**Product**
A small oil-free electric air compressor pump, motor included, for makers of oxygen concentrators, pond aerators and instruments. They need clean air from a unit that drops into their cabinets.

**Market**
- 20,000 a year
- Middle-priced: cost matters, but early failures cost more

**Performance**
- At least 45 litres a minute of free air at 2.5 bar, running continuously
- 8,000 running hours before any wearing part needs attention
- 230 V, 50 Hz, single phase; 450 W input at most
- Low vibration, since the equipment stands in occupied rooms

**Size**
- Within 300 mm long, 160 mm wide and 200 mm high
- 8.5 kg at most

**Fits into**
- Four rubber mounts with upright M6 studs, up to 18 mm long, on a rectangle 88 mm across by 150 mm along the pump
- G1/4 intake and delivery fittings, both at one end, sealing on faces to ISO 1179-1
- The equipment has the switch, fuse, intake filter and relief valve. The valve holds pressure to 2.8 bar, and the line is vented before each start.

**Environment and safety**
- Indoor air up to 40 °C
- No oil in the air path
- Live, neutral and earth leads, which withstand the standard 100 N cord pull
- A 12 mm test finger must not reach moving or live parts
- Guards withstand a 100 N push
- Electrical repairs must not require opening the air side

**Maker**
A general pump and small-machine manufacturer. Through its own shops and regular suppliers it has machining, sheet-metal work, forging, several kinds of casting, powder metallurgy, extrusion, welding, plastics and rubber moulding, heat treatment, plating and painting. Motor parts and standard hardware come from catalogues.

The designer's answer:

**How much to sweep, and how fast**

The brief wants 45 l/min at 2.5 bar, and the relief valve makes 2.8 bar my load case. A four-pole motor turns at about 1,400 rpm. That is already 672 million strokes in 8,000 hours; a two-pole motor would double it, so I stay with four poles.

I choose two cylinders of 63.5 mm bore and 10 mm stroke. Each sweeps 31.7 cm³, so together they sweep 88.7 l/min. I estimate the dead space at 15%. If the trapped air expands at constant temperature, the filling is 1 + 0.15 − 0.15 × 3.47 = 0.63, or 56 l/min before leaks and valve losses.

One cylinder could sweep the same volume. With this bore its stroke would be 20 mm; with this stroke its bore would be 90 mm and its peak force 1.8 kN instead of 0.89 kN. Two smaller cylinders working in turn also even out the torque.

**A piston that rocks**

No oil is allowed. A diaphragm would have to flex through every one of those strokes. A piston on a gudgeon pin needs a second bearing, running dry beside the hot crown. I make piston and rod one rigid piece and let it rock, with a flexible cup as both seal and guide.

The lip bears 78.7 mm from the rod's eye, so a 5 mm throw tilts the piston by 3.6°. The bore then looks oval by 0.06 mm on the radius, and the lip is preloaded by 0.25 mm. The 20 mm stroke would tilt it 7.3° and open 0.26 mm, using up the whole preload.

The cup is filled PTFE, 0.85 mm thick. Ideal compression from 40 °C to 2.8 bar heats the air to about 180 °C, which also makes me choose silicone for the seals. The sleeve is a separate aluminium tube, hard anodised and polished. Boring and coating a small tube is easier than treating the whole crank housing.

**Where the cylinders stand**

Each head's top is 116 mm from the shaft. Cylinders lying flat on opposite sides would make the pump 232 mm wide, against 160 mm allowed. With both upright at one end of the motor, the outer one would overhang its bearing by about 98 mm: 87 N m, or 263 MPa in a 15 mm shaft. I put one at each end. The overhang is then 15.9 mm at most and the bending stress about 43 MPa.

The throws are opposite, so the main reciprocating forces cancel and leave a couple. Sintered counterweights balance the rotating masses and, by estimate, about 30% of that couple.

Two die-cast A380 housings hold the bearings, feet and cylinders, with a steel motor shell trapped between them by four M5 tie bolts. Two bolt holes in each housing are clear and two are tapped, so one casting serves both ends. At 40,000 a year it pays for a die with side slides.

The main bearings are sealed 6202s. The worst reaction is 887 × 144.5 / 128.6 = 997 N. With a 7.8 kN rating that gives 5,700 hours if the peak never let up. It lasts well under half of each turn, and even half would give 2 × 5,700 = 11,400 hours, so the calculated life passes 8,000 hours. The rod bearings are larger, 6005s, and carry only the 887 N: about 17,000 hours at a 10 kN rating. The rear main bearing stands 0.4 mm off its lip and finds its place while the bolts are tightened; retaining compound then fixes both main bearings.

**Clamping a sleeve without bending the deck**

Cooling air should reach the sleeve, so the valve plate stands on four legs around it. The head screws must grip the sleeve first, then let the legs take the rest. I make the legs 0.04 mm short. The faces that set this gap are held to ±0.02 mm on the sleeve and ±0.015 mm on plate and housing. Added statistically, that is ±0.04 mm; added straight, it is ±0.10 mm. A rare set of parts can therefore leave a loose sleeve or an overloaded deck. So every gap is gauged, from the sleeve's rim to the housing's pads and from the plate's seat to its feet, and the sleeve is changed if the gap falls outside 0 to 0.08 mm.

**Valves with no room to spare**

Dead space costs flow, so the retainer passes the plate by only 0.8 mm at its nearest. A dish in the retainer clears the intake valve's screw.

The valves are 0.2 mm stainless reeds over 7 mm ports. The exhaust reed rolls onto a curved restraint of 61 mm radius, which keeps its bending stress near 190,000 × 0.2 / (2 × 61) = 311 MPa. There is no room for a restraint below the plate, so the intake reed relies on its stiffness, 1.4 N/mm. The price is lift: an estimated 0.7 to 0.9 mm at 2.8 bar, less than I would like, so the pressure lost there has to be worked out before release.

Two aluminium tubes join the heads, one for intake and one for delivery. The heads are alike; plugs close the front ports, and the rear ports take the customer's fittings.

**Air for the motor, and a way to its wiring**

A moulded nylon fan on each shaft end blows inward past the crank, through windows in the bearing web and over the winding. The air leaves through slots in the housings and holes in the shell. The fans are of opposite hands because they face opposite ways. Each hub is slit into jaws and squeezed by a steel spring ring, which follows the nylon as it creeps; a clip backs it up.

The motor has a run capacitor but no starting capacitor, since the line is vented before each start. Its capacitor and leads lie under a galvanised steel cover below the transfer tubes. With two screws out, the cover lifts 16 mm, slides 64 mm sideways and comes out with the heads still on.

**Putting it together**

1. Press the stator into the shell, and rotor and bearings onto the shaft.
2. Close the housings round them with all feet on one table, and tighten the tie bolts while the compound is wet.
3. Fit eccentrics and rods, then sleeves. Gauge the gaps, then fit cups and retainers. Clamp each rod's eye last, once the cup has centred it.
4. Add the valve plates, then the heads joined by their tubes.
5. Fit the wiring cover, fans and guards, then run and test.

**Check against the brief**

- Flow, 45 l/min at 2.5 bar: 56 calculated without losses; to be tested.
- Life, 8,000 hours: bearings pass by calculation; cup, reeds and grease to be tested.
- Input, 450 W: the motor is rated at 400 W; to be tested. I estimate 240 W at the shaft at 2.8 bar against 250 W available, a thin margin. If the test takes more, a stronger motor must go in; at the same efficiency, 450 W of input allows 450 × 250 / 400 = 281 W.
- Vibration and starting: to be tested.
- Size: met, at 260 × 143 × 180 mm over guards, side ears and heads, against 300 × 160 × 200 mm.
- Mass, 8.5 kg: met by estimate, at about 7.5 kg.
- Mounts: met, with M6 threads at 88 × 150 mm and room for 18 mm studs.
- Fittings: met, with two G1/4 ports in a milled face at the rear, drawn to ISO 1179-1 with 13 mm of thread.
- Oil-free air path: met; the cups run dry, and the only grease is in sealed bearings below them.
- Cooling at 40 °C: to be tested.
- Cord pull, 100 N: to be tested. In 1.5 mm sheet I expect a cover tab to begin yielding at about 101 N, which leaves practically no margin. The cover is therefore of 2 mm sheet, which raises this to at least 101 × 2 / 1.5 = 135 N for a third more steel. The cable tie's lock stands 0.5 mm clear of its wall.
- Test finger: to be tested. Guard slots are 5.8 mm wide and the key hole beside the crank 9.5 mm.
- Guard push, 100 N: to be tested.
- Electrical repair: met for the capacitor and the earth terminal, which lie under the cover. Missed for the winding and its thermal protector: they sit inside the shell, and reaching them means taking off the heads and a housing. A motor that comes out with the air side closed would need its own bearings and a coupling, so a longer and dearer pump. I therefore ask the buyer, before release: may a failed winding or protector mean exchanging the whole pump? If not, such a motor has to be worked out within the 300 mm; the model doesn't have it. The live, neutral and capacitor leads miss too, since they run unbroken to the protector and winding: they need connectors under the cover, not yet drawn.
- Cost: not costed; parts and tooling at 20,000 a year still have to be priced.

One hazard stays open: the valve plate's screw pattern is square, so it can be fitted turned. After a quarter turn the exhaust restraint fouls the wall between the head's chambers. After a half turn nothing strikes, but the flow reverses or stops, and the final test must catch it. The plate must also get a cast lug that the assembly fixture admits only one way round; the model has none yet.

design.py (build123d, millimetres) builds the pieces and their assembly, and ends with product, the parts list, where each made piece names the folder of its shop programs. Its other words: bodies: what moves as one, the first standing still; joins: how the copies of a body hold; joints: a tree, each at 0 in the pose drawn; flexible: thin and springy; loops: pins that close a linkage; cables: drawn only; order: each copy with the way it comes from, and how far; show: about six seconds of the product at work; set: formed after fitting; along: threaded on before the wire is fixed; part_of: the larger machine; in_place: wound, tied or threaded where it sits; limbs: a latch, tab or flap that bends as part of its piece; yearly: how many are made in a year; spec: the ratings, loads, sizes and flows of such a product; tolerances: datums, sizes and fits that matter, by piece. Part 1 of 2:

FILE: design.py
"""Twin-cylinder oil-free rocking-piston compressor, with a capacitor-run motor between its two crank housings."""
from math import asin, cos, degrees, radians, sin, sqrt, tan

from build123d import *


AXIS_Z = 64  # shaft above the floor; other heights count from the shaft
CYLINDER_Y = 80  # middle of the motor to each cylinder
STOCK, DRAFT = 0.5, 2  # machining stock and draft angle of the die castings

# Cylinder
BORE, SLEEVE_D, SEAT_D = 63.5, 70, 70.2
LUG_Z, DECK_Z, SEAT_Z, PAD_Z, CEILING_Z, PLATE_Z = 58.5, 64, 63.5, 66.5, 87, 92.5
RECESS, LEG_GAP = 2, 0.04  # the plate takes the sleeve in a recess, and clamps it before its legs bear
RIM_BAND, SEAT_BAND = 0.02, 0.015  # plus or minus, on the faces that set that gap: the sleeve's coated rims; its seats, the legs and their pads
DECK_W, PLATE_W, PLATE_L, CORNER_R, LEG = 82.5, 81, 83, 5.5, 11
SCREW_PITCH = 70
HEAD_SCREWS = [(x * SCREW_PITCH / 2, y * SCREW_PITCH / 2) for x, y in ((-1, -1), (1, -1), (1, 1), (-1, 1))]

# Housing: y counts from the cylinder's axis toward the motor
BARREL_R, BARREL_WALL, RIM_Y, RIM_LEAD, STEP_Y, SPIGOT_L = 60.5, 2.5, -46, 0.7, 42, 3
LIP_Y, WEB_Y, WEB_T, HUB_R = 8, 10, 5, 22  # bearing web
MAIN_BEARING, ROD_BEARING = (15, 35, 11), (25, 47, 12)  # 6202 and 6005: bore, outside, width
BEARING_SEAT_D, BOSS_END_Y, SPIGOT_R = MAIN_BEARING[1] + 0.02, 22, 56.04
BOLT_R, BOLT_SEAT_Y, BOLT_BOSS_Y = 50, 20, 30  # tie bolts
BOLTS = [(x * BOLT_R * sqrt(0.5), z * BOLT_R * sqrt(0.5)) for x in (1, -1) for z in (1, -1)]
EAR_X, EAR_Y, EAR_H = 71.5, 13, 13
SIDE_PAD_X, SIDE_PAD_Z, SIDE_PAD_YS = -50, 44, (0, 34)
FOOT_W, FOOT_L, FOOT_Y, FOOT_GAP, SOLE, GATE_PAD_Z = 104, 24, 5, 56, 5, 60.7
MOUNT_X, MOUNT_D, MOUNT_L = 44, 6, 10  # M6 threads for rubber mounts with studs to 18 long
ROD_SLOT_W, NECK_X, LUG_X, CATCH_Y, ACCESS_Y = 32, 23, 39.5, -32, -12
CLAMP_HOLE_Z, CLAMP_HOLE_D = -26, 9.5  # in line with the rod's clamp screw at half stroke

# Valves and heads: z counts from the plate's top face
PORT_X, PORT_Z, PORT_D, PORT_PITCH = 16, 11.5, 13.16, 1.337  # G1/4 to ISO 228, for fittings and R1/4 plugs
PORT_MOUTH, PORT_L, PORT_WALL, PORT_STOCK, PLUG_L, SOCKET_LEAD = 13.8, 13, 3, 0.7, 10, 0.5  # face and thread length to ISO 1179-1
HEAD_H, FLANGE_T, DOME_W, DOME_L, ROOF, SPOT_X = 23, 6, 84.5, 82, 3.5, 28.5
CHAMBER_R, DIVIDER = 36, 3.5
GASKET_R, GROOVE_W, GROOVE_H = 37.5, 2.5, 1.5
LAND_D, REBATE_H, CORD = 66, 1.15, 1.5  # O-ring 65 x 1.5, stretched round the land of the sleeve's rim
PLATE_T, PLATE_EDGE, RIB_DROP = PLATE_Z - CEILING_Z, 9, 12.5
REED_L, REED_T, REED_HOLE, LIFT, VALVE_D = 19, 0.2, 3.2, 6, 7
SEAT_HOLES = [(0, 3, 0.1), (REED_L, VALVE_D, 0.2)]  # each reed's M3 thread and port: place, diameter, chamfer at both mouths
INTAKE_X, EXHAUST_Y, POCKET_H, POCKET_W, BAY_W = -5, -10, 0.8, 10.2, 15  # the reeds' screws and pockets
KEEPER_W, KEEPER_T, KEEPER_R, RESTRAINT_L = 10, 1, 1.5, 24
RESTRAINT_BEND, RESTRAINT_ANGLE = 60, 10  # inside radius and angle of the curve that begins at the exhaust reed's root
RESTRAINT_KNEE = KEEPER_W / 2 + (RESTRAINT_BEND + KEEPER_T) * tan(radians(RESTRAINT_ANGLE / 2))  # where its two straights would meet
TUBE_D, TUBE_BORE, SOCKET_L, TUBE_GROOVE_D, TUBE_GROOVE_W, TUBE_LAND = 14, 9, 6, 11.6, 2.15, 1.8
TUBE_L = 2 * (CYLINDER_Y - PLATE_L / 2 + SOCKET_L) - 0.6

# Crank and piston
THROW, ROD_L, ROD_T, EYE_R, CROWN_D, CROWN_T = 5, 75.5, 12, 28.5, 61, 3.5
SHANK_W, CLAMP_Z, CLAMP_W, SLIT = 24, -29, 30, 1.5
CUP_D, CUP_HOLE, CUP_T, CUP_H, CUP_FLARE, CUP_NIP = 68, 48, 0.85, 4, 0.25, 0.1
RETAINER_D, RETAINER_T, RETAINER_EDGE, BEAD_R, BEAD_H = 61.6, 4.6, 1.5, 26.5, 0.1
DISH_D, DISH_H, RETAINER_FOOT = 18, 1.6, CUP_T - CUP_NIP
PIVOT = ROD_L + CUP_H - 0.8  # eye to the line where the lip bears
ROCK = degrees(asin(THROW / PIVOT))
JOURNAL_L, COLLAR_T, WEIGHT_T, WEIGHT_R, CHEEK_R = 12.5, 1, 10, 31, 14.5
JOURNAL_D, CRANK_BORE = ROD_BEARING[0] + 0.01, 12
CRANK_Y = JOURNAL_L - ROD_T / 2  # the shaft's shoulder for the eccentric
CRANK_L = JOURNAL_L + COLLAR_T + WEIGHT_T

# Fan and guard
FAN_R, FAN_HUB_R, FAN_HUB_L, FAN_L, FAN_WALL, BLADES, BLADE_DEPTH, FRONT_HAND = 54, 22, 18, 21, 2, 7, 15, -1
FAN_SEAT_L, FAN_GRIP, FAN_PLAY, JAW_L, JAW_SLIT = 8, 0.05, 0.1, 14, 2  # the hub's four jaws are 0.05 tight on the shaft
FAN_RING_D, FAN_RING_T, FAN_RING_W, FAN_RING_LEAD = 16, 0.8, 8, 1  # the spring ring that squeezes them, 15 inside when free
GUARD_R, GUARD_T, GUARD_FLAT, GUARD_RIB_H, GUARD_DISC_R, GUARD_RING_R = 62.5, 2.5, 60, 1.5, 13.8, 57.5
SPOKES, SPOKE_W, SLOT_R, SLOT_PITCH, SLOT_W, SLOT_ROWS = 8, 4.2, 18.3, 8.7, 5.8, 5
NOTCH_W, TONGUE_W, HOOD_W, HOOD_T, HOOD_GAP = 9, 38, 30, 1.6, 2
CATCH_L, CATCH_PLAY, BACK_RIB_W, BACK_RIB_H = 6, 0.3, 1.5, 3

# Shaft: y counts from the middle of the motor
SHAFT_D, SHAFT_SEAT_D, SHAFT_END_D, FLAT, CLIP_D, CLIP_T = 19.5, MAIN_BEARING[0] + 0.01, CRANK_BORE - 0.03, 5, 9, 1.1
END_FLOAT, CLIP_GAP = 0.4, 0.4  # the rear bearing stands off its lip, so that the tie bolts never load the balls; the clips always enter
SEAT_START, END_START = CYLINDER_Y - WEB_Y - MAIN_BEARING[2], CYLINDER_Y - CRANK_Y
FLAT_START = END_START + JOURNAL_L
CLIP_Y = END_START + CRANK_L + FAN_L + CLIP_GAP
SHAFT_END = CLIP_Y + 3.5

# Motor and wiring cover
SHELL_R, SHELL_BORE_R, SHELL_L = 58, 56, 2 * (CYLINDER_Y - STEP_Y)
STACK, STATOR_BORE_R, COIL_R, COIL_L = 50, 34, 45, 22
HOLE_ROW_Y, VENT_D, VENT_ANGLES, GROMMET_D, LEAD_ANGLE = STACK / 2 + 5, 5, range(60, 301, 15), 8, 30
SHELL_SCREWS = [(0, -HOLE_ROW_Y), (0, HOLE_ROW_Y), (LEAD_ANGLE, HOLE_ROW_Y)]  # tapped M4 for the cover and the earth
SHELL_HOLES = [(LEAD_ANGLE, -HOLE_ROW_Y, GROMMET_D), *[(angle, y, VENT_D) for angle in VENT_ANGLES for y in (-HOLE_ROW_Y, HOLE_ROW_Y)]]
SHELL_LEAD, WASHER_T = 0.5, 0.5
COVER_W, COVER_L, COVER_Z, COVER_T, COVER_BEND, COVER_FOOT_Z, COVER_FLANGE, COVER_SLIT = 98, 73, 77.5, 2, 1.5, 36, 8, 2
COVER_SHORT_Z = 47  # foot of the wall behind the capacitor
FLANGE_RISE, RELIEF_Z, RELIEF_HOLE, CAPACITOR_X, LEAD_D = 7, 59.5, 15, -8.5, 3
TAB_W, TAB_Y, TAB_ROOT_Y = 26, HOLE_ROW_Y - 8, HOLE_ROW_Y - 10  # the cover's two tabs

ABOVE, BELOW = (Align.CENTER, Align.CENTER, Align.MIN), (Align.CENTER, Align.CENTER, Align.MAX)


def slope(length, angle=DRAFT):
    return length * tan(radians(angle))


def revolved(*profile, axis=Axis.Z, arc=360):
    """A solid of revolution through (radius, height) points; part of a turn is centred on +x."""
    with BuildPart() as body:
        with BuildSketch(Plane.ZY if axis == Axis.Y else Plane.XZ):
            Polygon(*profile, align=None)
        revolve(axis=axis, revolution_arc=arc)
    return body.part if arc == 360 else body.part.rotate(axis, -arc / 2)


def extrude_drafted(part, amount, taper=DRAFT, mode=Mode.ADD):
    """Extrudes the sketch that was last drawn on the part, narrowing by the draft angle."""
    plane = part.pending_face_planes[0]
    neutral = Plane(plane.origin, z_dir=plane.z_dir * amount)
    prisms = extrude(amount=amount, mode=Mode.PRIVATE).solids()
    add([p.draft([f for f in p.faces() if abs(f.normal_at().dot(plane.z_dir)) < 0.5], neutral, taper) for p in prisms], mode=mode)


def section(y):
    """The plane square to the shaft at y; it looks toward the fan."""
    return Plane.XZ.offset(-y)


def sleeve_ribs(length):
    """Four diagonal ribs that centre the sleeve."""
    with BuildSketch() as ribs:
        with PolarLocations(SEAT_D / 2 - 0.2 + length / 2, 4, 45):
            RectangleRounded(length, 6, 1)
    return ribs.sketch


def crank_room():
    """The room of fan and crank, from the rim to the bearing web."""
    r = BARREL_R - BARREL_WALL
    with BuildPart() as room:
        add(revolved((0, RIM_Y), (r + RIM_LEAD, RIM_Y), (r, RIM_Y + RIM_LEAD), (r - slope(WEB_Y - RIM_Y, 1.3), WEB_Y), (0, WEB_Y), axis=Axis.Y))
        fillet(room.faces().sort_by(Axis.Y)[-1].edges(), 0.8)
    return room.part


def bolt_wells():
    """They sink the tie bolts' heads below the web."""
    with BuildPart() as wells:
        with BuildSketch(section(WEB_Y - 1)):
            with Locations(*BOLTS):
                Circle(5.2)
        extrude_drafted(wells, WEB_Y - 1 - BOLT_SEAT_Y, taper=3)
    return wells.part


def coil_room(start=WEB_Y + WEB_T):
    """The room of the winding, from the bearing web to the spigot's end."""
    r, end = SHELL_BORE_R - 1.8, STEP_Y + SPIGOT_L + STOCK
    return revolved((0, start), (r - slope(end - start, 1.7), start), (r, end), (0, end), axis=Axis.Y)


def deck_openings():
    """The rod's slot, an air slot behind the web, and the cored leads of the head screws."""
    with BuildPart() as openings:
        with BuildSketch(Plane.XY.offset(PAD_Z + STOCK)):
            with Locations((0, LIP_Y + 1)):
                RectangleRounded(ROD_SLOT_W + 0.5, 65, 4, align=(Align.CENTER, Align.MAX))
            with Locations((0, WEB_Y + WEB_T + 1)):
                RectangleRounded(ROD_SLOT_W, 22, 4, align=(Align.CENTER, Align.MIN))
        extrude_drafted(openings, -20)
        with BuildSketch(Plane.XY.offset(PAD_Z + STOCK)):
            with Locations((0, WEB_Y + WEB_T / 2)):
                Rectangle(ROD_SLOT_W - 0.5, 20)
        extrude_drafted(openings, -9)
        with Locations(*[(x, y, PAD_Z + STOCK) for x, y in HEAD_SCREWS]):
            Cone(1.45, 1.9, 7, align=BELOW)
    return openings.part


def foot_gap():
    """The gap between the feet, and the cored leads of their threads."""
    with BuildPart() as gap:
        with BuildSketch(Plane.XY.offset(-AXIS_Z - 30)):
            with Locations((0, FOOT_Y)):
                Rectangle(FOOT_GAP + 3, FOOT_L + 8)
        extrude_drafted(gap, 45, taper=3)
        with Locations((0, FOOT_Y, -AXIS_Z - 1)), GridLocations(2 * MOUNT_X, 0, 2, 1):
            Cone(2.25, 1.8, MOUNT_L - 1, align=ABOVE)
        with Locations((0, FOOT_Y, -AXIS_Z - 1)), GridLocations(FOOT_GAP / 2 + MOUNT_X - 1.5, 0, 2, 1):  # these keep the ribs thin
            Cone(3.2, 2.7, MOUNT_L - 2, align=ABOVE)
    return gap.part


def housing_casting():
    with BuildPart() as housing:
        # deck, with its lugs and the gussets under them
        with BuildSketch(Plane.XY.offset(50)):
            RectangleRounded(DECK_W + 1, PLATE_L + 1, CORNER_R + 1)
        extrude_drafted(housing, DECK_Z - 50)
        with BuildSketch(Plane.XZ) as notch:
            Polygon((NECK_X, 45), (46, 45), (46, DECK_Z + 3), (LUG_X, LUG_Z), (NECK_X, LUG_Z - 0.7), align=None)
            fillet(notch.vertices().sort_by_distance((LUG_X, LUG_Z, 0))[0], 3)
            mirror(about=Plane.YZ)
        extrude(amount=PLATE_L, both=True, mode=Mode.SUBTRACT)
        with BuildPart() as gussets:
            with BuildSketch(Plane.YZ.offset(NECK_X - 2)):
                with Locations((-24, 47), (24, 47)):
                    Rectangle(4.5, 28)
            extrude_drafted(gussets, 28, taper=1.5)
            with BuildSketch(Plane.XZ):
                Polygon((LUG_X, 62), (LUG_X, 55), (49, 36), (50, 62), align=None)
            extrude(amount=PLATE_L, both=True, mode=Mode.SUBTRACT)
            mirror(about=Plane.YZ)
        with BuildSketch(Plane.XY.offset(DECK_Z)):
            with Locations(*HEAD_SCREWS):
                RectangleRounded(LEG + 0.8, LEG + 0.8, CORNER_R - 0.5)
        extrude_drafted(housing, PAD_Z + STOCK - DECK_Z, taper=5)
        with BuildSketch(Plane.XY.offset(DECK_Z)):
            add(sleeve_ribs(12))
        extrude_drafted(housing, PAD_Z - 0.2 - DECK_Z, taper=5)
        # feet, cored from the side
        with BuildPart() as feet:
            with BuildSketch(Plane.YZ):
                with Locations((FOOT_Y, -AXIS_Z - 1)):
                    RectangleRounded(FOOT_L, 44, 2.5, align=(Align.CENTER, Align.MIN))
            extrude_drafted(feet, FOOT_W / 2, taper=0.7)
            with BuildSketch(Plane.YZ.offset(FOOT_W / 2)):
                with Locations((FOOT_Y, SOLE - AXIS_Z - 0.5)):
                    RectangleRounded(FOOT_L - 7, 44, 2.5, align=(Align.CENTER, Align.MIN))
            extrude_drafted(feet, (FOOT_GAP - FOOT_W) / 2 + 3, mode=Mode.SUBTRACT)
            with BuildSketch(Plane.YZ.offset(FOOT_GAP / 2 + 2)):  # a rib for the mount's thread
                with Locations((FOOT_Y, MOUNT_L + 0.3 - AXIS_Z)):
                    RectangleRounded(2 * MOUNT_D, MOUNT_L - 0.5, 2.5, align=(Align.CENTER, Align.MAX))
            extrude_drafted(feet, MOUNT_X + MOUNT_D - FOOT_GAP / 2 - 2, taper=1)
            mirror(about=Plane.YZ)
            add(foot_gap(), mode=Mode.SUBTRACT)
        # barrel, spigot, side ears and pads
        end = STEP_Y + SPIGOT_L + STOCK
        add(revolved((0, RIM_Y), (BARREL_R - RIM_LEAD, RIM_Y), (BARREL_R, RIM_Y + RIM_LEAD), (BARREL_R, WEB_Y - 2), (SHELL_R, WEB_Y + WEB_T + 3),
                     (SHELL_R, STEP_Y + STOCK), (SHELL_BORE_R + STOCK + 0.2, STEP_Y + STOCK), (SHELL_BORE_R + STOCK, end), (0, end), axis=Axis.Y))
        with BuildPart() as ears:
            with BuildSketch(Plane.YZ.offset(50)):
                with Locations((EAR_Y, 0)):
                    Rectangle(7.5, EAR_H)
            extrude_drafted(ears, EAR_X - 50, taper=3)
            fillet(ears.edges().group_by(Axis.X)[-1].filter_by(Axis.Y), 5)
            fillet(ears.edges().filter_by(lambda e: e.center().X > 51 and abs(e.center().Y - EAR_Y) > 1), 1.2)
            mirror(about=Plane.YZ)
        with BuildSketch(Plane.YZ.offset(-26)):
            with Locations(*[(y, SIDE_PAD_Z - 8) for y in SIDE_PAD_YS]):
                SlotCenterToCenter(17.5, 10, rotation=90)
        extrude_drafted(housing, SIDE_PAD_X + 26)
        with BuildSketch(Plane.YZ.offset(SIDE_PAD_X)):  # for an accessory's tapping screws
            with Locations(*[(y, SIDE_PAD_Z) for y in SIDE_PAD_YS]):
                Circle(2.1)
        extrude_drafted(housing, 10, taper=3, mode=Mode.SUBTRACT)
        with BuildSketch(Plane.XY.offset(2 - BARREL_R)):  # pad for the gate
            with Locations((0, ACCESS_Y - 8)):
                RectangleRounded(14, 28, 4)
        extrude_drafted(housing, -2.5, taper=15)
        add(crank_room(), mode=Mode.SUBTRACT)
        add(coil_room(), mode=Mode.SUBTRACT)
        # bearing web: four spokes, bolt bosses and the hub
        with BuildSketch(section(WEB_Y + WEB_T)) as windows:
            Circle(BOLT_R + 2.5)
            Circle(HUB_R + 0.5, mode=Mode.SUBTRACT)
            with PolarLocations(BOLT_R / 2 + 5, 4, 45):
                Rectangle(BOLT_R, 13, mode=Mode.SUBTRACT)
            fillet(windows.vertices(), 3)
        extrude_drafted(housing, WEB_T, taper=4, mode=Mode.SUBTRACT)
        with Locations(*[(x, 0, z) for x, z in BOLTS]):
            add(revolved((0, WEB_Y), (7.5, WEB_Y), (7, BOLT_SEAT_Y + 2), (5, BOLT_BOSS_Y), (0, BOLT_BOSS_Y), axis=Axis.Y))
            add(revolved((0, BOLT_SEAT_Y), (1.5, BOLT_SEAT_Y), (2, BOLT_BOSS_Y), (0, BOLT_BOSS_Y), axis=Axis.Y), mode=Mode.SUBTRACT)
        add(bolt_wells(), mode=Mode.SUBTRACT)
        add(revolved((0, LIP_Y), (HUB_R - 2.5, LIP_Y), (HUB_R - 1.5, WEB_Y), (HUB_R, WEB_Y + WEB_T), (HUB_R - 0.5, BOSS_END_Y), (0, BOSS_END_Y), axis=Axis.Y))
        r = BEARING_SEAT_D / 2 - 0.3
        add(revolved((0, LIP_Y), (15.2, LIP_Y), (15, WEB_Y), (15, WEB_Y + 0.3), (r - 0.5, WEB_Y + 0.3), (r, BOSS_END_Y), (0, BOSS_END_Y), axis=Axis.Y), mode=Mode.SUBTRACT)
        add(deck_openings(), mode=Mode.SUBTRACT)
        # air slots, the windows for the guard's barbs, and the holes for the clamp screw and its key
        with BuildPart(mode=Mode.SUBTRACT) as slots:
            with BuildSketch(Plane.YZ.offset(BARREL_R + 1)):
                with Locations((31, -5)), GridLocations(0, 10, 1, 5):
                    SlotOverall(16, 6)
                with Locations((CATCH_Y - CATCH_PLAY + CATCH_L / 2, 0)):
                    Rectangle(CATCH_L, NOTCH_W + 1)
                with Locations((0, CLAMP_HOLE_Z)):
                    Circle(CLAMP_HOLE_D / 2)
            extrude_drafted(slots, -20, taper=3)
            mirror(about=Plane.YZ)
    return housing.part


def make_housing():
    with BuildPart() as housing:
        add(housing_casting())
        r, end = SPIGOT_R, STEP_Y + SPIGOT_L
        add(revolved((50, end), (r - 0.5, end), (r, end - 0.5), (r, STEP_Y), (SHELL_R + 1, STEP_Y), (SHELL_R + 1, end + 1), (50, end + 1), axis=Axis.Y), mode=Mode.SUBTRACT)
        r = BEARING_SEAT_D / 2
        add(revolved((0, WEB_Y), (r, WEB_Y), (r, BOSS_END_Y - 0.5), (r + 0.5, BOSS_END_Y), (0, BOSS_END_Y), axis=Axis.Y), mode=Mode.SUBTRACT)
        with Locations((0, 0, PAD_Z)):
            Box(PLATE_L, PLATE_L, 1, align=ABOVE, mode=Mode.SUBTRACT)
            Hole(SEAT_D / 2, PAD_Z - SEAT_Z)
            with Locations(*HEAD_SCREWS):
                Hole(2.5, 11)
        with Locations(Plane((0, FOOT_Y, -AXIS_Z), x_dir=(1, 0, 0), z_dir=(0, 0, -1))):
            Box(FOOT_W, FOOT_L, 2, align=ABOVE, mode=Mode.SUBTRACT)
            with GridLocations(2 * MOUNT_X, 0, 2, 1):
                Hole(MOUNT_D / 2, MOUNT_L + 2)
            with Locations((0, FOOT_Y - ACCESS_Y)):  # for the set screw's key
                Hole(3.3, 12)
        with Locations((0, ACCESS_Y - 8, -GATE_PAD_Z)):
            Box(20, 36, 2, align=BELOW, mode=Mode.SUBTRACT)
        for x, z in BOLTS:  # clear on one side, tapped on the other, so that both housings are alike
            with Locations(section(BOLT_SEAT_Y)), Locations((x, z)):
                Hole(2.75 if x > 0 else 2.5, BOLT_BOSS_Y - BOLT_SEAT_Y)
    return housing.part


def make_shell():
    with BuildPart() as shell:
        Cylinder(SHELL_R, SHELL_L)
        Hole(SHELL_BORE_R)
        chamfer(shell.edges().filter_by(GeomType.CIRCLE).group_by(SortBy.RADIUS)[0], SHELL_LEAD)
        holes = SHELL_HOLES + [(angle, y, 4) for angle, y in SHELL_SCREWS]
        for size in {d for _, _, d in holes}:
            with Locations(*[Rot(0, 0, -angle) * Pos(0, SHELL_R, -y) * Rot(-90, 0, 0) for angle, y, d in holes if d == size]):
                Hole(size / 2, 4)
    return shell.part


def shaft_profile(shoulder):
    """One half of the shaft as (radius, y), from its end to the main bearing's shoulder."""
    end, seat, body = SHAFT_END_D / 2, SHAFT_SEAT_D / 2, SHAFT_D / 2
    return [(end - 0.5, SHAFT_END), (end, SHAFT_END - 0.5), (end, END_START), (seat - 0.3, END_START), (seat, END_START - 0.8), (seat, shoulder),
            (body - 0.3, shoulder), (body, shoulder - 0.8)]


def make_shaft():
    """Its front end points to +z."""
    rear = [(r, -y) for r, y in reversed(shaft_profile(SEAT_START - END_FLOAT))]
    with BuildPart() as shaft:
        add(revolved((0, SHAFT_END), *shaft_profile(SEAT_START), *rear, (0, -SHAFT_END)))
        with BuildPart(mode=Mode.SUBTRACT):  # clip grooves and flats
            add(revolved((CLIP_D / 2, CLIP_Y), (7, CLIP_Y), (7, CLIP_Y + CLIP_T + 0.05), (CLIP_D / 2, CLIP_Y + CLIP_T + 0.05)))
            with Locations((0, -FLAT, FLAT_START)):
                Box(SHAFT_D, 2, SHAFT_END, align=(Align.CENTER, Align.MAX, Align.MIN))
            mirror(about=Plane.XY)
    return shaft.part

def eccentric_blank(stock=0, bore=CRANK_BORE):
    """As it is pressed: journal, collar and counterweight."""
    with BuildPart() as blank:
        with BuildSketch():
            with Locations((THROW, 0)):
                Circle(JOURNAL_D / 2 + stock)
        extrude(amount=JOURNAL_L)
        with BuildSketch(Plane.XY.offset(JOURNAL_L)):
            with Locations((THROW, 0)):
                Circle(CHEEK_R)
        extrude(amount=COLLAR_T)
        with BuildSketch(Plane.XY.offset(JOURNAL_L + COLLAR_T)) as weight:
            Circle(WEIGHT_R)
            with Locations((-6, 0)):
                Rectangle(2 * WEIGHT_R, 2 * WEIGHT_R, align=(Align.MAX, Align.CENTER), mode=Mode.INTERSECT)
            SlotCenterToCenter(2 * THROW + 4, 2 * CHEEK_R + 4)
            fillet(weight.vertices().filter_by_position(Axis.X, -6.1, -5.9), 2)
        extrude(amount=WEIGHT_T)
        Hole(bore / 2)
    return blank.part


def make_eccentric():
    with BuildPart() as eccentric:
        add(eccentric_blank())
        with Locations(Plane((0, -CHEEK_R - 2, CRANK_L - WEIGHT_T / 2), z_dir=(0, -1, 0))):
            Hole(2.5, CHEEK_R)
    return eccentric.part


def piston_casting():
    """Piston and rod in one, about the middle of the eye."""
    with BuildPart() as piston:
        with BuildSketch(Plane.XZ) as outline:
            Circle(EYE_R)
            Rectangle(SHANK_W, ROD_L - 2, align=(Align.CENTER, Align.MIN))
            fillet(outline.vertices().filter_by_position(Axis.Y, 1, 60), 10)
        extrude_drafted(piston, ROD_T / 2)
        with BuildSketch(Plane.XZ) as lug:  # it runs out into the eye
            Circle(EYE_R - 0.3)
            with Locations((0, CLAMP_Z - 4.5)):
                RectangleRounded(CLAMP_W + 2 * STOCK, 20, 2, align=(Align.CENTER, Align.MIN))
            fillet(lug.vertices().filter_by_position(Axis.Y, CLAMP_Z, -1), 3)
        extrude_drafted(piston, 4)
        with BuildSketch(Plane.XZ.offset(ROD_T / 2)):
            with Locations((0, EYE_R)):
                RectangleRounded(SHANK_W - 6.5, ROD_L - EYE_R + 6, 2.5, align=(Align.CENTER, Align.MIN))
        extrude_drafted(piston, 1.5 - ROD_T / 2, taper=5, mode=Mode.SUBTRACT)
        fillet(piston.faces().filter_by(Plane.XZ).filter_by_position(Axis.Y, -2, -1).edges().filter_by_position(Axis.Z, 0, ROD_L - 3), 1)
        r = ROD_BEARING[1] / 2 - 0.2
        add(revolved((0, 0), (r - 0.25, 0), (r, -ROD_T / 2), (0, -ROD_T / 2), axis=Axis.Y), mode=Mode.SUBTRACT)
        mirror(about=Plane.XZ)
        top, under = ROD_L + STOCK, ROD_L - CROWN_T
        add(revolved((0, top), (CROWN_D / 2, top), (CROWN_D / 2, under), (6, under - 2.5), (5, under - 3.5), (4.2, ROD_L - 17), (0, ROD_L - 19)))
        with Locations((0, 0, top)):
            Cone(1.4, 1.9, 11, align=BELOW, mode=Mode.SUBTRACT)
    return piston.part


def make_piston():
    with BuildPart() as piston:
        add(piston_casting())
        with Locations(Plane.XZ):
            Hole(ROD_BEARING[1] / 2)
        with Locations((0, 0, ROD_L)):
            Cylinder(CROWN_D, 1, align=ABOVE, mode=Mode.SUBTRACT)
            Hole(2.5, 13)
        with Locations((0, 0, CLAMP_Z)):
            Box(SLIT, ROD_T, 18, mode=Mode.SUBTRACT)
        with Locations(Plane((CLAMP_W / 2, 0, CLAMP_Z), z_dir=(1, 0, 0))):
            Cylinder(4, 4, align=ABOVE, mode=Mode.SUBTRACT)
            Hole(2.25, CLAMP_W / 2)
            Hole(2, CLAMP_W + 1)
    return piston.part


def make_cup():
    """A flat ring, as it lies folded into the sleeve; the lip is drawn a little into the bore that it presses on."""
    r, bend = BORE / 2, RETAINER_EDGE + CUP_T
    with BuildPart() as cup:
        with BuildSketch(Plane.XZ):
            with BuildLine():
                Polyline((r - bend, 0), (CUP_HOLE / 2, 0), (CUP_HOLE / 2, CUP_T), (r - bend, CUP_T))
                RadiusArc((r - bend, CUP_T), (r - CUP_T, bend), -RETAINER_EDGE)
                Polyline((r - CUP_T, bend), (r - CUP_T + CUP_FLARE, CUP_H), (r + CUP_FLARE, CUP_H), (r, bend))
                RadiusArc((r, bend), (r - bend, 0), bend)
            make_face()
        revolve(axis=Axis.Z)
    return cup.part


def make_retainer():
    with BuildPart() as retainer:
        with BuildSketch(Plane.XY.offset(RETAINER_T)):
            Circle(RETAINER_D / 2)
        extrude_drafted(retainer, -RETAINER_T, taper=3)
        fillet(retainer.faces().sort_by(Axis.Z)[0].edges(), RETAINER_EDGE)
        Cone(CUP_HOLE / 2 - 0.25, CUP_HOLE / 2 - 0.15, RETAINER_FOOT, align=BELOW)  # seats on the piston once the cup is nipped and the bead has bitten
        add(revolved((BEAD_R - 0.5, 0), (BEAD_R - 0.2, -BEAD_H), (BEAD_R + 0.2, -BEAD_H), (BEAD_R + 0.5, 0)))
        with Locations((0, 0, RETAINER_T)):  # clears the intake reed's screw, whichever way round plate and piston are fitted
            Cone(DISH_D / 2, DISH_D / 2 + 0.3, DISH_H, align=BELOW, mode=Mode.SUBTRACT)
        fillet(retainer.edges(Select.LAST).group_by(Axis.Z)[0], 0.6)
        floor = RETAINER_T - DISH_H
        add(revolved((0, -1), (2.75, -1), (2.9, floor - 2.8), (5.7, floor), (0, floor)), mode=Mode.SUBTRACT)
    return retainer.part


def sleeve_profile():
    """The bore with its lead-in, then the outside with the O-ring's rebate."""
    r, h = BORE / 2, CEILING_Z - SEAT_Z
    return [(r + 0.2, h), (r, h - 0.6), (r, 0), (SLEEVE_D / 2, 0), (SLEEVE_D / 2, h - REBATE_H), (LAND_D / 2, h - REBATE_H), (LAND_D / 2, h)]


def make_sleeve():
    return revolved(*sleeve_profile())


def gasket_line(width):
    """A band round both chambers, with a bar between them."""
    with BuildSketch() as band:
        Circle(GASKET_R + width / 2)
        Circle(GASKET_R - width / 2, mode=Mode.SUBTRACT)
        Rectangle(width, 2 * GASKET_R)
    return band.sketch


def make_gasket():
    with BuildPart() as gasket:
        extrude(gasket_line(1.6), GROOVE_H + 0.4)
    return gasket.part


def plate_casting():
    height, foot = PLATE_Z - PAD_Z + 2 * STOCK, PAD_Z - PLATE_Z - STOCK
    with BuildPart() as plate:
        with BuildSketch(Plane.XY.offset(STOCK)):
            RectangleRounded(PLATE_W, PLATE_L, CORNER_R)
        extrude_drafted(plate, -height, taper=0.9)
        for rise, width, length in ((-PLATE_EDGE - foot, 2 * PLATE_W, 2 * PLATE_L), (-PLATE_T - RECESS - foot, PLATE_W - 6, PLATE_L - 6)):  # windows, then the cored underside
            with BuildSketch(Plane.XY.offset(foot)) as cross:
                Rectangle(width, SCREW_PITCH - LEG + 1)
                Rectangle(SCREW_PITCH - LEG + 1, length)
                fillet(cross.vertices(), 2)
            extrude_drafted(plate, rise, taper=1.5, mode=Mode.SUBTRACT)
        fillet(plate.faces().filter_by(Plane.XY).sort_by(Axis.Z)[-2].edges(), 0.8)
        with BuildSketch(Plane.XY.offset(-PLATE_T - RECESS)):
            add(sleeve_ribs(11))
        extrude_drafted(plate, PLATE_T + RECESS - RIB_DROP, taper=1.5)
        with Locations((0, 0, -PLATE_T - RECESS)):
            Cone(SEAT_D / 2 - 0.4, SEAT_D / 2 - 0.6, RECESS - STOCK, align=ABOVE, mode=Mode.SUBTRACT)
        with Locations(*[(x, y, foot) for x, y in HEAD_SCREWS]):
            Cone(2.6, 1.8, height, align=ABOVE, mode=Mode.SUBTRACT)
    return plate.part


def reed_pocket():
    """It holds the roots of reed and keeper square, and widens round the port."""
    with BuildSketch() as pocket:
        with Locations((0, KEEPER_W / 2)):
            SlotCenterToCenter(2 * (KEEPER_W - KEEPER_R), POCKET_W, rotation=90)
        with Locations((0, (KEEPER_W / 2 + BAY_W / 2 + REED_L) / 2)):
            SlotCenterToCenter(REED_L - KEEPER_W / 2 - BAY_W / 2, BAY_W, rotation=90)
    return pocket.sketch


def reed_seats():
    """Where the intake and the exhaust reed lie on the plate: z off the seat, y toward the port."""
    return (Plane((INTAKE_X, 0, POCKET_H - PLATE_T), x_dir=(0, -1, 0), z_dir=(0, 0, -1)), Plane((PORT_X, EXHAUST_Y, -POCKET_H), x_dir=(1, 0, 0)))


def make_valve_plate():
    with BuildPart() as plate:
        add(plate_casting())
        Box(PLATE_L, PLATE_L, PLATE_Z - PAD_Z - LEG_GAP, align=BELOW, mode=Mode.INTERSECT)
        with Locations((0, 0, -PLATE_T)):
            Cylinder(SEAT_D / 2, RIB_DROP, align=BELOW, mode=Mode.SUBTRACT)
        extrude(gasket_line(GROOVE_W), -GROOVE_H, mode=Mode.SUBTRACT)
        with Locations(*HEAD_SCREWS):
            Hole(2.75)
        with BuildSketch(*reed_seats()):
            add(reed_pocket())
        extrude(amount=POCKET_H, mode=Mode.SUBTRACT)
        for y, d, edge in SEAT_HOLES:
            with Locations(*reed_seats()), Locations((0, y)):
                Hole(d / 2)
            chamfer(plate.edges(Select.LAST).filter_by(GeomType.CIRCLE), edge)
    return plate.part


def make_reed():
    """Stiff enough that the intake reed needs no stop: the air lifts it about 1.2 mm at most."""
    with BuildPart() as reed:
        with BuildSketch():
            RectangleRounded(KEEPER_W, KEEPER_W, KEEPER_R)
            SlotCenterPoint((0, REED_L / 2), (0, REED_L), KEEPER_W)
            Circle(REED_HOLE / 2, mode=Mode.SUBTRACT)
        extrude(amount=REED_T)
    return reed.part


def make_keeper():
    with BuildPart() as keeper:
        with BuildSketch():
            RectangleRounded(KEEPER_W, KEEPER_W, KEEPER_R)
            Circle(REED_HOLE / 2, mode=Mode.SUBTRACT)
        extrude(amount=KEEPER_T)
    return keeper.part


def make_restraint():
    """The exhaust reed's keeper. The reed rolls onto its curved tail, which limits both its lift and its bending."""
    half, knee = KEEPER_W / 2, RESTRAINT_KNEE
    with BuildPart() as restraint:
        with BuildSketch(Plane.YZ) as side:
            rise, upper = slope(RESTRAINT_L - knee, RESTRAINT_ANGLE), knee - slope(KEEPER_T, RESTRAINT_ANGLE / 2)
            Polygon((-half, 0), (knee, 0), (RESTRAINT_L, rise), (RESTRAINT_L + upper - knee, rise + KEEPER_T), (upper, KEEPER_T), (-half, KEEPER_T), align=None)
            fillet(side.vertices().sort_by_distance((knee, 0, 0))[0], RESTRAINT_BEND + KEEPER_T)
            fillet(side.vertices().sort_by_distance((upper, KEEPER_T, 0))[0], RESTRAINT_BEND)
        extrude(amount=KEEPER_W / 2, both=True)
        with BuildSketch():
            with Locations((0, -half)):
                RectangleRounded(KEEPER_W, RESTRAINT_L + half, KEEPER_R, align=(Align.CENTER, Align.MIN))
            Circle(REED_HOLE / 2, mode=Mode.SUBTRACT)
        extrude(amount=KEEPER_W, mode=Mode.INTERSECT)
    return restraint.part


def chambers():
    """Intake chamber at -x, exhaust chamber at +x."""
    with BuildPart() as rooms:
        with BuildSketch(Plane.XY.offset(-STOCK)) as plan:
            Circle(CHAMBER_R)
            with Locations((DIVIDER / 2, 0)):
                Rectangle(CHAMBER_R, 2 * CHAMBER_R, align=(Align.MIN, Align.CENTER), mode=Mode.INTERSECT)
            fillet(plan.vertices().filter_by(lambda v: abs(v.Y) > 1), 2)
        extrude_drafted(rooms, HEAD_H - ROOF + STOCK)
        fillet(rooms.faces().sort_by(Axis.Z)[-1].edges(), 1)
        with BuildPart(mode=Mode.SUBTRACT) as boss:  # gives the port its thread all round
            with BuildSketch(Plane.XY.offset(HEAD_H - ROOF)):
                with Locations((PORT_X, -PLATE_L / 2)):
                    RectangleRounded(PORT_D + 2 * PORT_WALL, 2 * PORT_L, 2)
            extrude_drafted(boss, PORT_Z - PORT_D / 2 - PORT_WALL - HEAD_H + ROOF)
        mirror(about=Plane.YZ)
    return rooms.part


def port_cores(side, reach=1):
    """The cored leads of the two ports in the outer (-1) or inner (1) end."""
    with BuildPart() as cores:
        with BuildSketch(section(side * (PLATE_L / 2 + reach))):
            with Locations((-PORT_X, PORT_Z), (PORT_X, PORT_Z)):
                Circle(5.7 + slope(reach))
        extrude_drafted(cores, side * (16 + reach))
        if side > 0:  # sockets of the transfer tubes
            with BuildSketch(section(PLATE_L / 2 + reach)):
                with Locations((-PORT_X, PORT_Z), (PORT_X, PORT_Z)):
                    Circle(TUBE_D / 2 - 0.3 + slope(reach))
            extrude_drafted(cores, SOCKET_L + reach)
    return cores.part


def head_casting():
    with BuildPart() as head:
        # dome, the block that holds the ports, and the flange that blends into both
        with BuildSketch(Plane.XY.offset(-STOCK)):
            SlotOverall(DOME_W, DOME_L)
        extrude_drafted(head, HEAD_H + STOCK, taper=1)
        fillet(head.faces().sort_by(Axis.Z)[-1].edges(), 2.5)
        with BuildPart() as block:
            with BuildSketch(Plane.XZ) as face:
                with Locations((0, -STOCK)):
                    Trapezoid(2 * PORT_X + 23.5, HEAD_H, 90 - DRAFT, align=(Align.CENTER, Align.MIN))
                fillet(face.vertices().group_by(Axis.Y)[-1], 11)
            extrude(amount=PLATE_L, both=True)
            with BuildSketch(Plane.XY.offset(-STOCK)):
                with Locations((0, -PORT_STOCK / 2)):
                    Rectangle(PLATE_W, PLATE_L + PORT_STOCK)
            extrude_drafted(block, HEAD_H + STOCK, taper=1, mode=Mode.INTERSECT)
            fillet(block.edges().filter_by(lambda e: abs(e.center().Y) > 30 and e.center().Z > 1), 1.5)
        with BuildSketch():
            RectangleRounded(PLATE_W - 2.5, PLATE_L - 4, CORNER_R)
        extrude(amount=FLANGE_T)
        fillet(head.edges().filter_by(Plane.XY).filter_by(lambda e: abs(e.center().Z - FLANGE_T) < 0.01 and max(abs(e.center().X), abs(e.center().Y)) < 37), 1.5)
        with BuildPart() as flange:
            with BuildSketch(Plane.XY.offset(-STOCK)):
                RectangleRounded(PLATE_W, PLATE_L, CORNER_R)
            extrude_drafted(flange, FLANGE_T + STOCK, taper=1)
            fillet(flange.faces().sort_by(Axis.Z)[-1].edges(), 1)
        with Locations((0, 0, 1)), GridLocations(60, 56.5, 2, 2):  # beads on the dome
            Cone(1.7, 1.1, HEAD_H - 2.5, align=ABOVE)
        with Locations((0, 0, HEAD_H)), GridLocations(2 * SPOT_X, 0, 2, 1):  # spots on its top
            Cone(2.3, 2, 0.4, align=ABOVE)
        add(chambers(), mode=Mode.SUBTRACT)
        for side in (-1, 1):
            add(port_cores(side), mode=Mode.SUBTRACT)
    return head.part


def make_head():
    with BuildPart() as head:
        add(head_casting())
        split(bisect_by=Plane.XY)
        split(bisect_by=section(-PLATE_L / 2), keep=Keep.BOTTOM)  # the face on which fittings seal
        with Locations(*HEAD_SCREWS):
            Hole(2.75)
        for x in (-PORT_X, PORT_X):
            with Locations(Plane((x, -PLATE_L / 2, PORT_Z), z_dir=(0, -1, 0))):
                CounterSinkHole(PORT_D / 2, PORT_MOUTH / 2, 16, 90)
            with Locations(Plane((x, PLATE_L / 2, PORT_Z), z_dir=(0, 1, 0))):
                CounterSinkHole(TUBE_D / 2, TUBE_D / 2 + SOCKET_LEAD, SOCKET_L, 60)
    return head.part


def make_tube():
    r, end = TUBE_D / 2 - 0.05, TUBE_L / 2
    groove = end - TUBE_LAND
    with BuildPart() as tube:
        add(revolved((TUBE_BORE / 2, 0), (TUBE_BORE / 2, end), (r - 0.4, end), (r, end - 0.8), (r, groove), (TUBE_GROOVE_D / 2, groove),
                     (TUBE_GROOVE_D / 2, groove - TUBE_GROOVE_W), (r, groove - TUBE_GROOVE_W), (r, end - SOCKET_L), (TUBE_D / 2, end - SOCKET_L - 0.5), (TUBE_D / 2, 0)))
        mirror(about=Plane.XY)
    return tube.part


def fan_blade(hand, shadow=False):
    """One cambered blade along +x, or with shadow all that lies behind its middle."""
    camber = [Vector(hand * 20, FAN_L - 1.5), Vector(0, FAN_L - 6.5), Vector(-hand * 20, FAN_L - 1.5 - BLADE_DEPTH)]
    half = Vector(0, FAN_WALL / 2)
    with BuildPart() as blade:
        with BuildSketch(Plane.YZ):
            with BuildLine():
                if shadow:
                    ThreePointArc(*camber)
                    Polyline(camber[2], (camber[2].X, 0), (camber[0].X, 0), camber[0])
                else:
                    for offset in (half, -half):
                        ThreePointArc(*[p + offset for p in camber])
                    for p in camber[::2]:
                        Line(p - half, p + half)
            make_face()
        extrude(amount=FAN_R)
        with BuildSketch() as plan:
            Circle(FAN_R)
            Polygon((FAN_HUB_R - 2, -7), (FAN_R, -21), (FAN_R, 21), (FAN_HUB_R - 2, 7), align=None, mode=Mode.INTERSECT)
            fillet(plan.vertices().filter_by(lambda v: v.X > FAN_HUB_R and abs(v.Y) > 1), 4)
        extrude(amount=FAN_L, mode=Mode.INTERSECT)
    return blade.part


def fan_bore(play):
    """The section of the shaft's end with its flat, and that much play all round."""
    with BuildSketch() as bore:
        Circle(SHAFT_END_D / 2 + play)
        with Locations((0, -FLAT - play)):
            Rectangle(SHAFT_D, 2, align=(Align.CENTER, Align.MAX), mode=Mode.SUBTRACT)
    return bore.sketch


def fan_pin():
    """The drafted bore beyond the jaws' seat, which leads the shaft out to the clip."""
    length = FAN_L - FAN_SEAT_L
    with BuildPart() as pin:
        with BuildSketch(Plane.XY.offset(FAN_L)):
            add(fan_bore(FAN_PLAY + slope(length, 0.6)))
        extrude_drafted(pin, -length, taper=0.6)
    return pin.part


def make_fan(hand):
    """The shaft turns clockwise, seen from the front. Both fans blow inward, so they are of opposite hands."""
    with BuildPart() as fan:
        with Locations((0, 0, FAN_L)):
            Cone(FAN_HUB_R + 0.2, FAN_HUB_R, FAN_HUB_L, align=BELOW)
        with PolarLocations(0, BLADES):
            add(fan_blade(hand))
        with BuildPart():  # behind the blades the hub is drafted the other way
            with PolarLocations(0, BLADES):
                add(fan_blade(hand, shadow=True))
            with Locations((0, 0, FAN_L)):
                Cone(FAN_HUB_R + 0.3, FAN_HUB_R + 0.5, FAN_HUB_L, align=BELOW, mode=Mode.INTERSECT)
        r, floor = FAN_HUB_R - FAN_WALL, FAN_L - FAN_WALL
        Cone(r + 0.3, r, floor, align=ABOVE, mode=Mode.SUBTRACT)
        # the boss is slit into four jaws, one of them on the flat, and has a seat for their ring
        r, shoulder = FAN_RING_D / 2, FAN_RING_LEAD + FAN_RING_W
        add(revolved((0, 0), (r - 0.6, 0), (r, FAN_RING_LEAD), (r, shoulder), (r + 0.4, shoulder), (r + 0.6, FAN_L), (0, FAN_L)))
        extrude(fan_bore(-FAN_GRIP), FAN_L, mode=Mode.SUBTRACT)
        chamfer(fan.faces().sort_by(Axis.Z)[0].inner_wires()[0].edges(), 0.4)
        add(fan_pin(), mode=Mode.SUBTRACT)
        for angle in (45, -45):
            with BuildSketch(Plane.XZ.rotated((0, 0, angle))) as slit:
                Trapezoid(JAW_SLIT, JAW_L, 89, align=(Align.CENTER, Align.MIN))
                fillet(slit.vertices().group_by(Axis.Y)[-1], 0.5)
            extrude(amount=r + 1, both=True, mode=Mode.SUBTRACT)
    return fan.part


def make_front_fan():
    return make_fan(FRONT_HAND)


def make_rear_fan():
    return make_fan(-FRONT_HAND)


def guard_tongue(shadow=False):
    """The ramp and hood that close the rod's slot up to the sleeve, or with shadow all that lies in front of them."""
    with BuildPart() as tongue:
        with BuildSketch(Plane.YZ):
            tip = (DECK_Z, -4)
            Polygon(*([(GUARD_FLAT, 0), tip, (DECK_Z, 0)] if shadow else [(GUARD_FLAT - 0.8, 0), (GUARD_FLAT - 0.8, -1), (DECK_Z - 1, -4.8), (DECK_Z, -4.8), tip, (GUARD_FLAT, 0)]), align=None)
        extrude(amount=TONGUE_W / 2, both=True)
        with BuildSketch() as outline:
            with Locations((0, DECK_Z - 10)):
                RectangleRounded(TONGUE_W + 2, 20, 8)
        extrude(amount=-5, mode=Mode.INTERSECT)
        if not shadow:
            with BuildSketch(Plane.XY.offset(-4)):
                with Locations((0, DECK_Z - 0.1)):
                    Rectangle(HOOD_W, HOOD_T, align=(Align.CENTER, Align.MAX))
                with Locations((0, -0.05)):
                    add(outline.sketch, mode=Mode.INTERSECT)
            extrude_drafted(tongue, -10, taper=0.7)
            with Locations(Plane((0, DECK_Z, RIM_Y), z_dir=(0, 1, 0))):
                Hole(SLEEVE_D / 2 + HOOD_GAP, 3)
    return tongue.part

def make_guard():
    with BuildPart() as guard:
        with BuildSketch():
            Circle(GUARD_R)
            Rectangle(2 * GUARD_R + 1, 2 * GUARD_FLAT, mode=Mode.INTERSECT)
            with GridLocations(2 * GUARD_R, 0, 2, 1):
                Rectangle(7, NOTCH_W, mode=Mode.SUBTRACT)
        extrude_drafted(guard, GUARD_T)
        with BuildSketch(Plane.XY.offset(GUARD_T)):
            Circle(GUARD_RING_R + 1.1)
            Circle(GUARD_RING_R - 1.1, mode=Mode.SUBTRACT)
        extrude_drafted(guard, GUARD_RIB_H, taper=10)
        with BuildSketch(Plane.XY.offset(GUARD_T)):
            with PolarLocations((GUARD_RING_R + GUARD_DISC_R) / 2, SPOKES):
                Rectangle(GUARD_RING_R - GUARD_DISC_R + 1, 2)
        extrude_drafted(guard, GUARD_RIB_H - 0.3, taper=12)
        with Locations((0, 0, GUARD_T)):
            Cone(GUARD_DISC_R + 0.6, GUARD_DISC_R - 0.4, GUARD_RIB_H, align=ABOVE)
        Cone(GUARD_DISC_R - 1.5, GUARD_DISC_R - 2.5, GUARD_RIB_H, align=ABOVE, mode=Mode.SUBTRACT)
        with BuildSketch(Plane.XY.offset(GUARD_T)) as slots:
            for row in reversed(range(SLOT_ROWS)):
                Circle(SLOT_R + row * SLOT_PITCH + SLOT_W / 2)
                Circle(SLOT_R + row * SLOT_PITCH - SLOT_W / 2, mode=Mode.SUBTRACT)
            with PolarLocations(GUARD_R / 2, SPOKES):
                Rectangle(GUARD_R, SPOKE_W, mode=Mode.SUBTRACT)
            fillet(slots.vertices(), 2.1)
        extrude_drafted(guard, -GUARD_T, taper=3, mode=Mode.SUBTRACT)
        # ribs behind the spokes, spigot in the barrel and snap arms outside it
        with BuildSketch():
            with PolarLocations((GUARD_RING_R + GUARD_DISC_R) / 2 - 0.75, SPOKES):
                Rectangle(GUARD_RING_R - GUARD_DISC_R + 0.5, BACK_RIB_W)
        extrude_drafted(guard, -BACK_RIB_H, taper=1)
        r, catch = BARREL_R - BARREL_WALL - 0.2, RIM_Y - CATCH_Y
        add(revolved((r - 1.4, 0), (r - 1.3, -6), (r - 0.7, -6), (r - 0.15, -4.5), (r, 0)))
        r = BARREL_R + 0.3
        with BuildSketch():
            Circle(GUARD_R)
            Circle(r, mode=Mode.SUBTRACT)
            Rectangle(2 * GUARD_R + 1, NOTCH_W + 6, mode=Mode.INTERSECT)
        extrude_drafted(guard, catch - 4, taper=0.7)
        with Locations((0, 0, catch - 4)):  # lead-in across both arms
            Cone(r + 0.9, r - 0.1, 2, align=ABOVE, mode=Mode.SUBTRACT)
        with PolarLocations(0, 2):
            add(revolved((r + 1, 0), (r - 0.02, 0), (r - 0.18, catch), (r - 1, catch), (r - 0.95, catch - 0.8), (r + 0.8, catch - 4), (r + 1, catch - 4), arc=7))
        add(guard_tongue())
    return guard.part


def make_cover():
    outer, top = COVER_BEND + COVER_T, COVER_Z - COVER_FOOT_Z
    with BuildPart() as cover:
        with BuildSketch(Plane.XZ):
            RectangleRounded(COVER_W, 2 * top, outer)
            RectangleRounded(COVER_W - 2 * COVER_T, 2 * (top - COVER_T), COVER_BEND, mode=Mode.SUBTRACT)
        extrude(amount=COVER_L / 2, both=True)
        split(bisect_by=Plane.XY)
        with GridLocations(0, COVER_L, 1, 2):
            Box(COVER_W, 2 * outer, top - outer, align=ABOVE, mode=Mode.SUBTRACT)
        with BuildPart():  # four flanges, cut to clear the shell
            with BuildSketch():
                RectangleRounded(COVER_W, COVER_L, outer)
                RectangleRounded(COVER_W - 2 * COVER_T, COVER_L - 2 * COVER_T, COVER_BEND, mode=Mode.SUBTRACT)
                Rectangle(COVER_W - 2 * COVER_FLANGE, COVER_L, mode=Mode.SUBTRACT)
            extrude(amount=top - outer - COVER_SLIT)
            with BuildSketch(Plane.XZ):
                Trapezoid(COVER_W - 2 * outer, FLANGE_RISE, degrees(asin(FLANGE_RISE / sqrt(FLANGE_RISE**2 + (COVER_FLANGE - outer) ** 2))), align=(Align.CENTER, Align.MIN))
            extrude(amount=COVER_L, both=True, mode=Mode.SUBTRACT)
        with Locations((-COVER_W / 2, 0)):  # the short wall passes over the shell when the cover is lifted to the tubes
            Box(2 * COVER_FLANGE, COVER_L, COVER_SHORT_Z - COVER_FOOT_Z, align=ABOVE, mode=Mode.SUBTRACT)
        # two tabs go down to the shell and are screwed to it, so that the cover slides out under the tubes
        with Locations((0, 0, top)), GridLocations(0, COVER_L, 1, 2):
            Box(TAB_W + 2 * COVER_SLIT, COVER_L - 2 * TAB_ROOT_Y, 2 * COVER_T, mode=Mode.SUBTRACT)
        sole = SHELL_R - COVER_FOOT_Z
        with BuildSketch(Plane.YZ) as tab:
            Polygon((TAB_ROOT_Y, top), (TAB_ROOT_Y, top - COVER_T), (TAB_Y, top - COVER_T), (TAB_Y, sole), (COVER_L / 2, sole),
                    (COVER_L / 2, sole + COVER_T), (TAB_Y + COVER_T, sole + COVER_T), (TAB_Y + COVER_T, top), align=None)
            for y, z, radius in ((TAB_Y, top - COVER_T, COVER_BEND), (TAB_Y + COVER_T, top, outer), (TAB_Y, sole, outer), (TAB_Y + COVER_T, sole + COVER_T, COVER_BEND)):
                fillet(tab.vertices().sort_by_distance((y, z, 0))[0], radius)
            mirror(about=Plane.YZ)
        extrude(amount=TAB_W / 2, both=True)
        with Locations((0, -HOLE_ROW_Y, sole), (0, HOLE_ROW_Y, sole), (CAPACITOR_X, 0, top)):
            Hole(2.25, 2 * COVER_T)
        with Locations(Plane((COVER_W / 2, 0, RELIEF_Z - COVER_FOOT_Z), z_dir=(1, 0, 0))):
            Hole(RELIEF_HOLE / 2, 2 * COVER_T)
    return cover.part


# Bought parts


def make_screw(d, length, head_d, head_h, crown=0.3, cross=False):
    with BuildPart() as screw:
        Cylinder(head_d / 2, head_h, align=ABOVE)
        fillet(screw.faces().sort_by(Axis.Z)[-1].edges(), crown)
        Cylinder(d / 2, length, align=BELOW)
        with BuildSketch(Plane.XY.offset(head_h)):
            if cross:
                Rectangle(1.2 * d, 0.25 * d)
                Rectangle(0.25 * d, 1.2 * d)
            else:
                RegularPolygon(0.4 * d, 6)
        extrude(amount=-head_h / 2, mode=Mode.SUBTRACT)
    return screw.part


def make_ring(bore, outside, width):
    return revolved((bore / 2, 0), (outside / 2, 0), (outside / 2, width), (bore / 2, width))


def make_bearing(bore, outside, width, between):
    return make_ring(bore, between, width), make_ring(between + 0.2, outside, width)


def make_hexagon(flats, height):
    with BuildPart() as hexagon:
        with BuildSketch():
            RegularPolygon(flats / 2, 6, major_radius=False)
        extrude(amount=height)
    return hexagon.part


def make_nut():
    with BuildPart() as nut:
        add(make_hexagon(7, 3.2))
        Cylinder(3.3, 5, align=ABOVE)
        Hole(2)
    return nut.part


def make_plug():
    with BuildPart() as plug:
        Cylinder(PORT_D / 2, PLUG_L, align=BELOW)
        chamfer(plug.edges().filter_by(GeomType.CIRCLE), 0.7)
        with BuildSketch():
            RegularPolygon(6.35 / 2, 6, major_radius=False, rotation=30)
        extrude(amount=-5, mode=Mode.SUBTRACT)
        CounterSinkHole(1.5, 4.4, 5.5, 130)
    return plug.part


def make_clip():
    with BuildPart() as clip:
        add(make_ring(CLIP_D, 18.5, CLIP_T))
        Box(10, CLIP_D - 1.2, 3, align=(Align.MIN, Align.CENTER, Align.CENTER), mode=Mode.SUBTRACT)
    return clip.part


def make_fan_ring():
    with BuildPart() as ring:
        add(make_ring(FAN_RING_D, FAN_RING_D + 2 * FAN_RING_T, FAN_RING_W))
        Box(4, FAN_RING_D, FAN_RING_W, align=(Align.CENTER, Align.MIN, Align.MIN), mode=Mode.SUBTRACT)
    return ring.part


def make_stator():
    with BuildPart() as stator:
        Cylinder(SHELL_BORE_R + 0.045, STACK)
        Hole(STATOR_BORE_R)
        with Locations(*BOLTS):
            Hole(3)
    return stator.part


def make_coil():
    with BuildPart() as coil:
        add(make_ring(2 * STATOR_BORE_R + 3, 2 * COIL_R, COIL_L))
        fillet(coil.faces().sort_by(Axis.Z)[-1].edges(), 4)
    return coil.part


def make_rotor():
    r, bore, h = STATOR_BORE_R - 0.35, SHAFT_D / 2 - 0.02, STACK / 2
    return revolved((bore, -h), (23, -h), (24, -h - 7), (r - 1, -h - 7), (r, -h), (r, h), (r - 1, h + 7), (24, h + 7), (23, h), (bore, h))


def make_block(length, width, height, corner):
    with BuildPart() as block:
        Box(length, width, height, align=ABOVE)
        fillet(block.edges(), corner)
    return block.part


def make_capacitor():
    """It hangs by its ear, whose hole is the origin."""
    with BuildPart() as capacitor:
        with Locations((-22, 0, -17.5)):
            add(make_block(32, 58, 17.5, 1.5))
        with BuildSketch():
            with Locations((-4.5, 0)):
                SlotCenterToCenter(9, 9)
            Circle(2.2, mode=Mode.SUBTRACT)
        extrude(amount=-2)
    return capacitor.part


def make_terminal():
    with BuildPart() as terminal:
        with BuildSketch():
            Circle(4)
            Rectangle(4, 12, align=(Align.CENTER, Align.MAX))
            Circle(2.15, mode=Mode.SUBTRACT)
        extrude(amount=0.8)
        with Locations((0, -9.5, 0)):
            add(make_block(4.5, 6, 4.5, 1.5))
    return terminal.part


def make_relief():
    r = RELIEF_HOLE / 2
    with BuildPart() as relief:
        add(revolved((3.2, 6.3), (8.7, 6.3), (8.7, 0), (r - 0.05, 0), (r - 0.05, -COVER_T), (r + 0.5, -COVER_T), (r - 1, -6), (3.2, -6)))
        fillet(relief.faces().sort_by(Axis.Z)[-1].outer_wire().edges(), 2)
        with Locations((0, 0, 0.5)), GridLocations(11, 0, 2, 1):  # seams of its locking key
            Box(0.3, 20, 6, align=ABOVE, mode=Mode.SUBTRACT)
    return relief.part


def make_grommet():
    r = GROMMET_D / 2
    return revolved((r - 1, 1), (r + 1, 1), (r + 1, 0), (r, 0), (r, -2.2), (r + 0.8, -2.2), (r + 0.8, -3.2), (r - 1, -3.2))


def make_tie():
    with BuildPart() as tie:
        Cylinder(SHELL_R + 1.1, 4.8)
        with Locations((52.8, 37.5, 0)):  # clear of the cover's wall
            Box(6.6, 5.2, 8)
            with Locations((0, 0, 4), (0, 0, -4)):
                Box(3.6, 2.8, 2, mode=Mode.SUBTRACT)
        with BuildSketch():
            Polygon((49, 32), (52.5, 35.5), (50, 35.5), (48.6, 32.5), align=None)
        extrude(amount=2.4, both=True)
        Hole(SHELL_R)
    return tie.part


OUTWARD = Rot(90, 0, 0)
MIDDLE = Pos(0, 0, AXIS_Z)
CYLINDERS = [Pos(0, y, AXIS_Z) for y in (-CYLINDER_Y, CYLINDER_Y)]
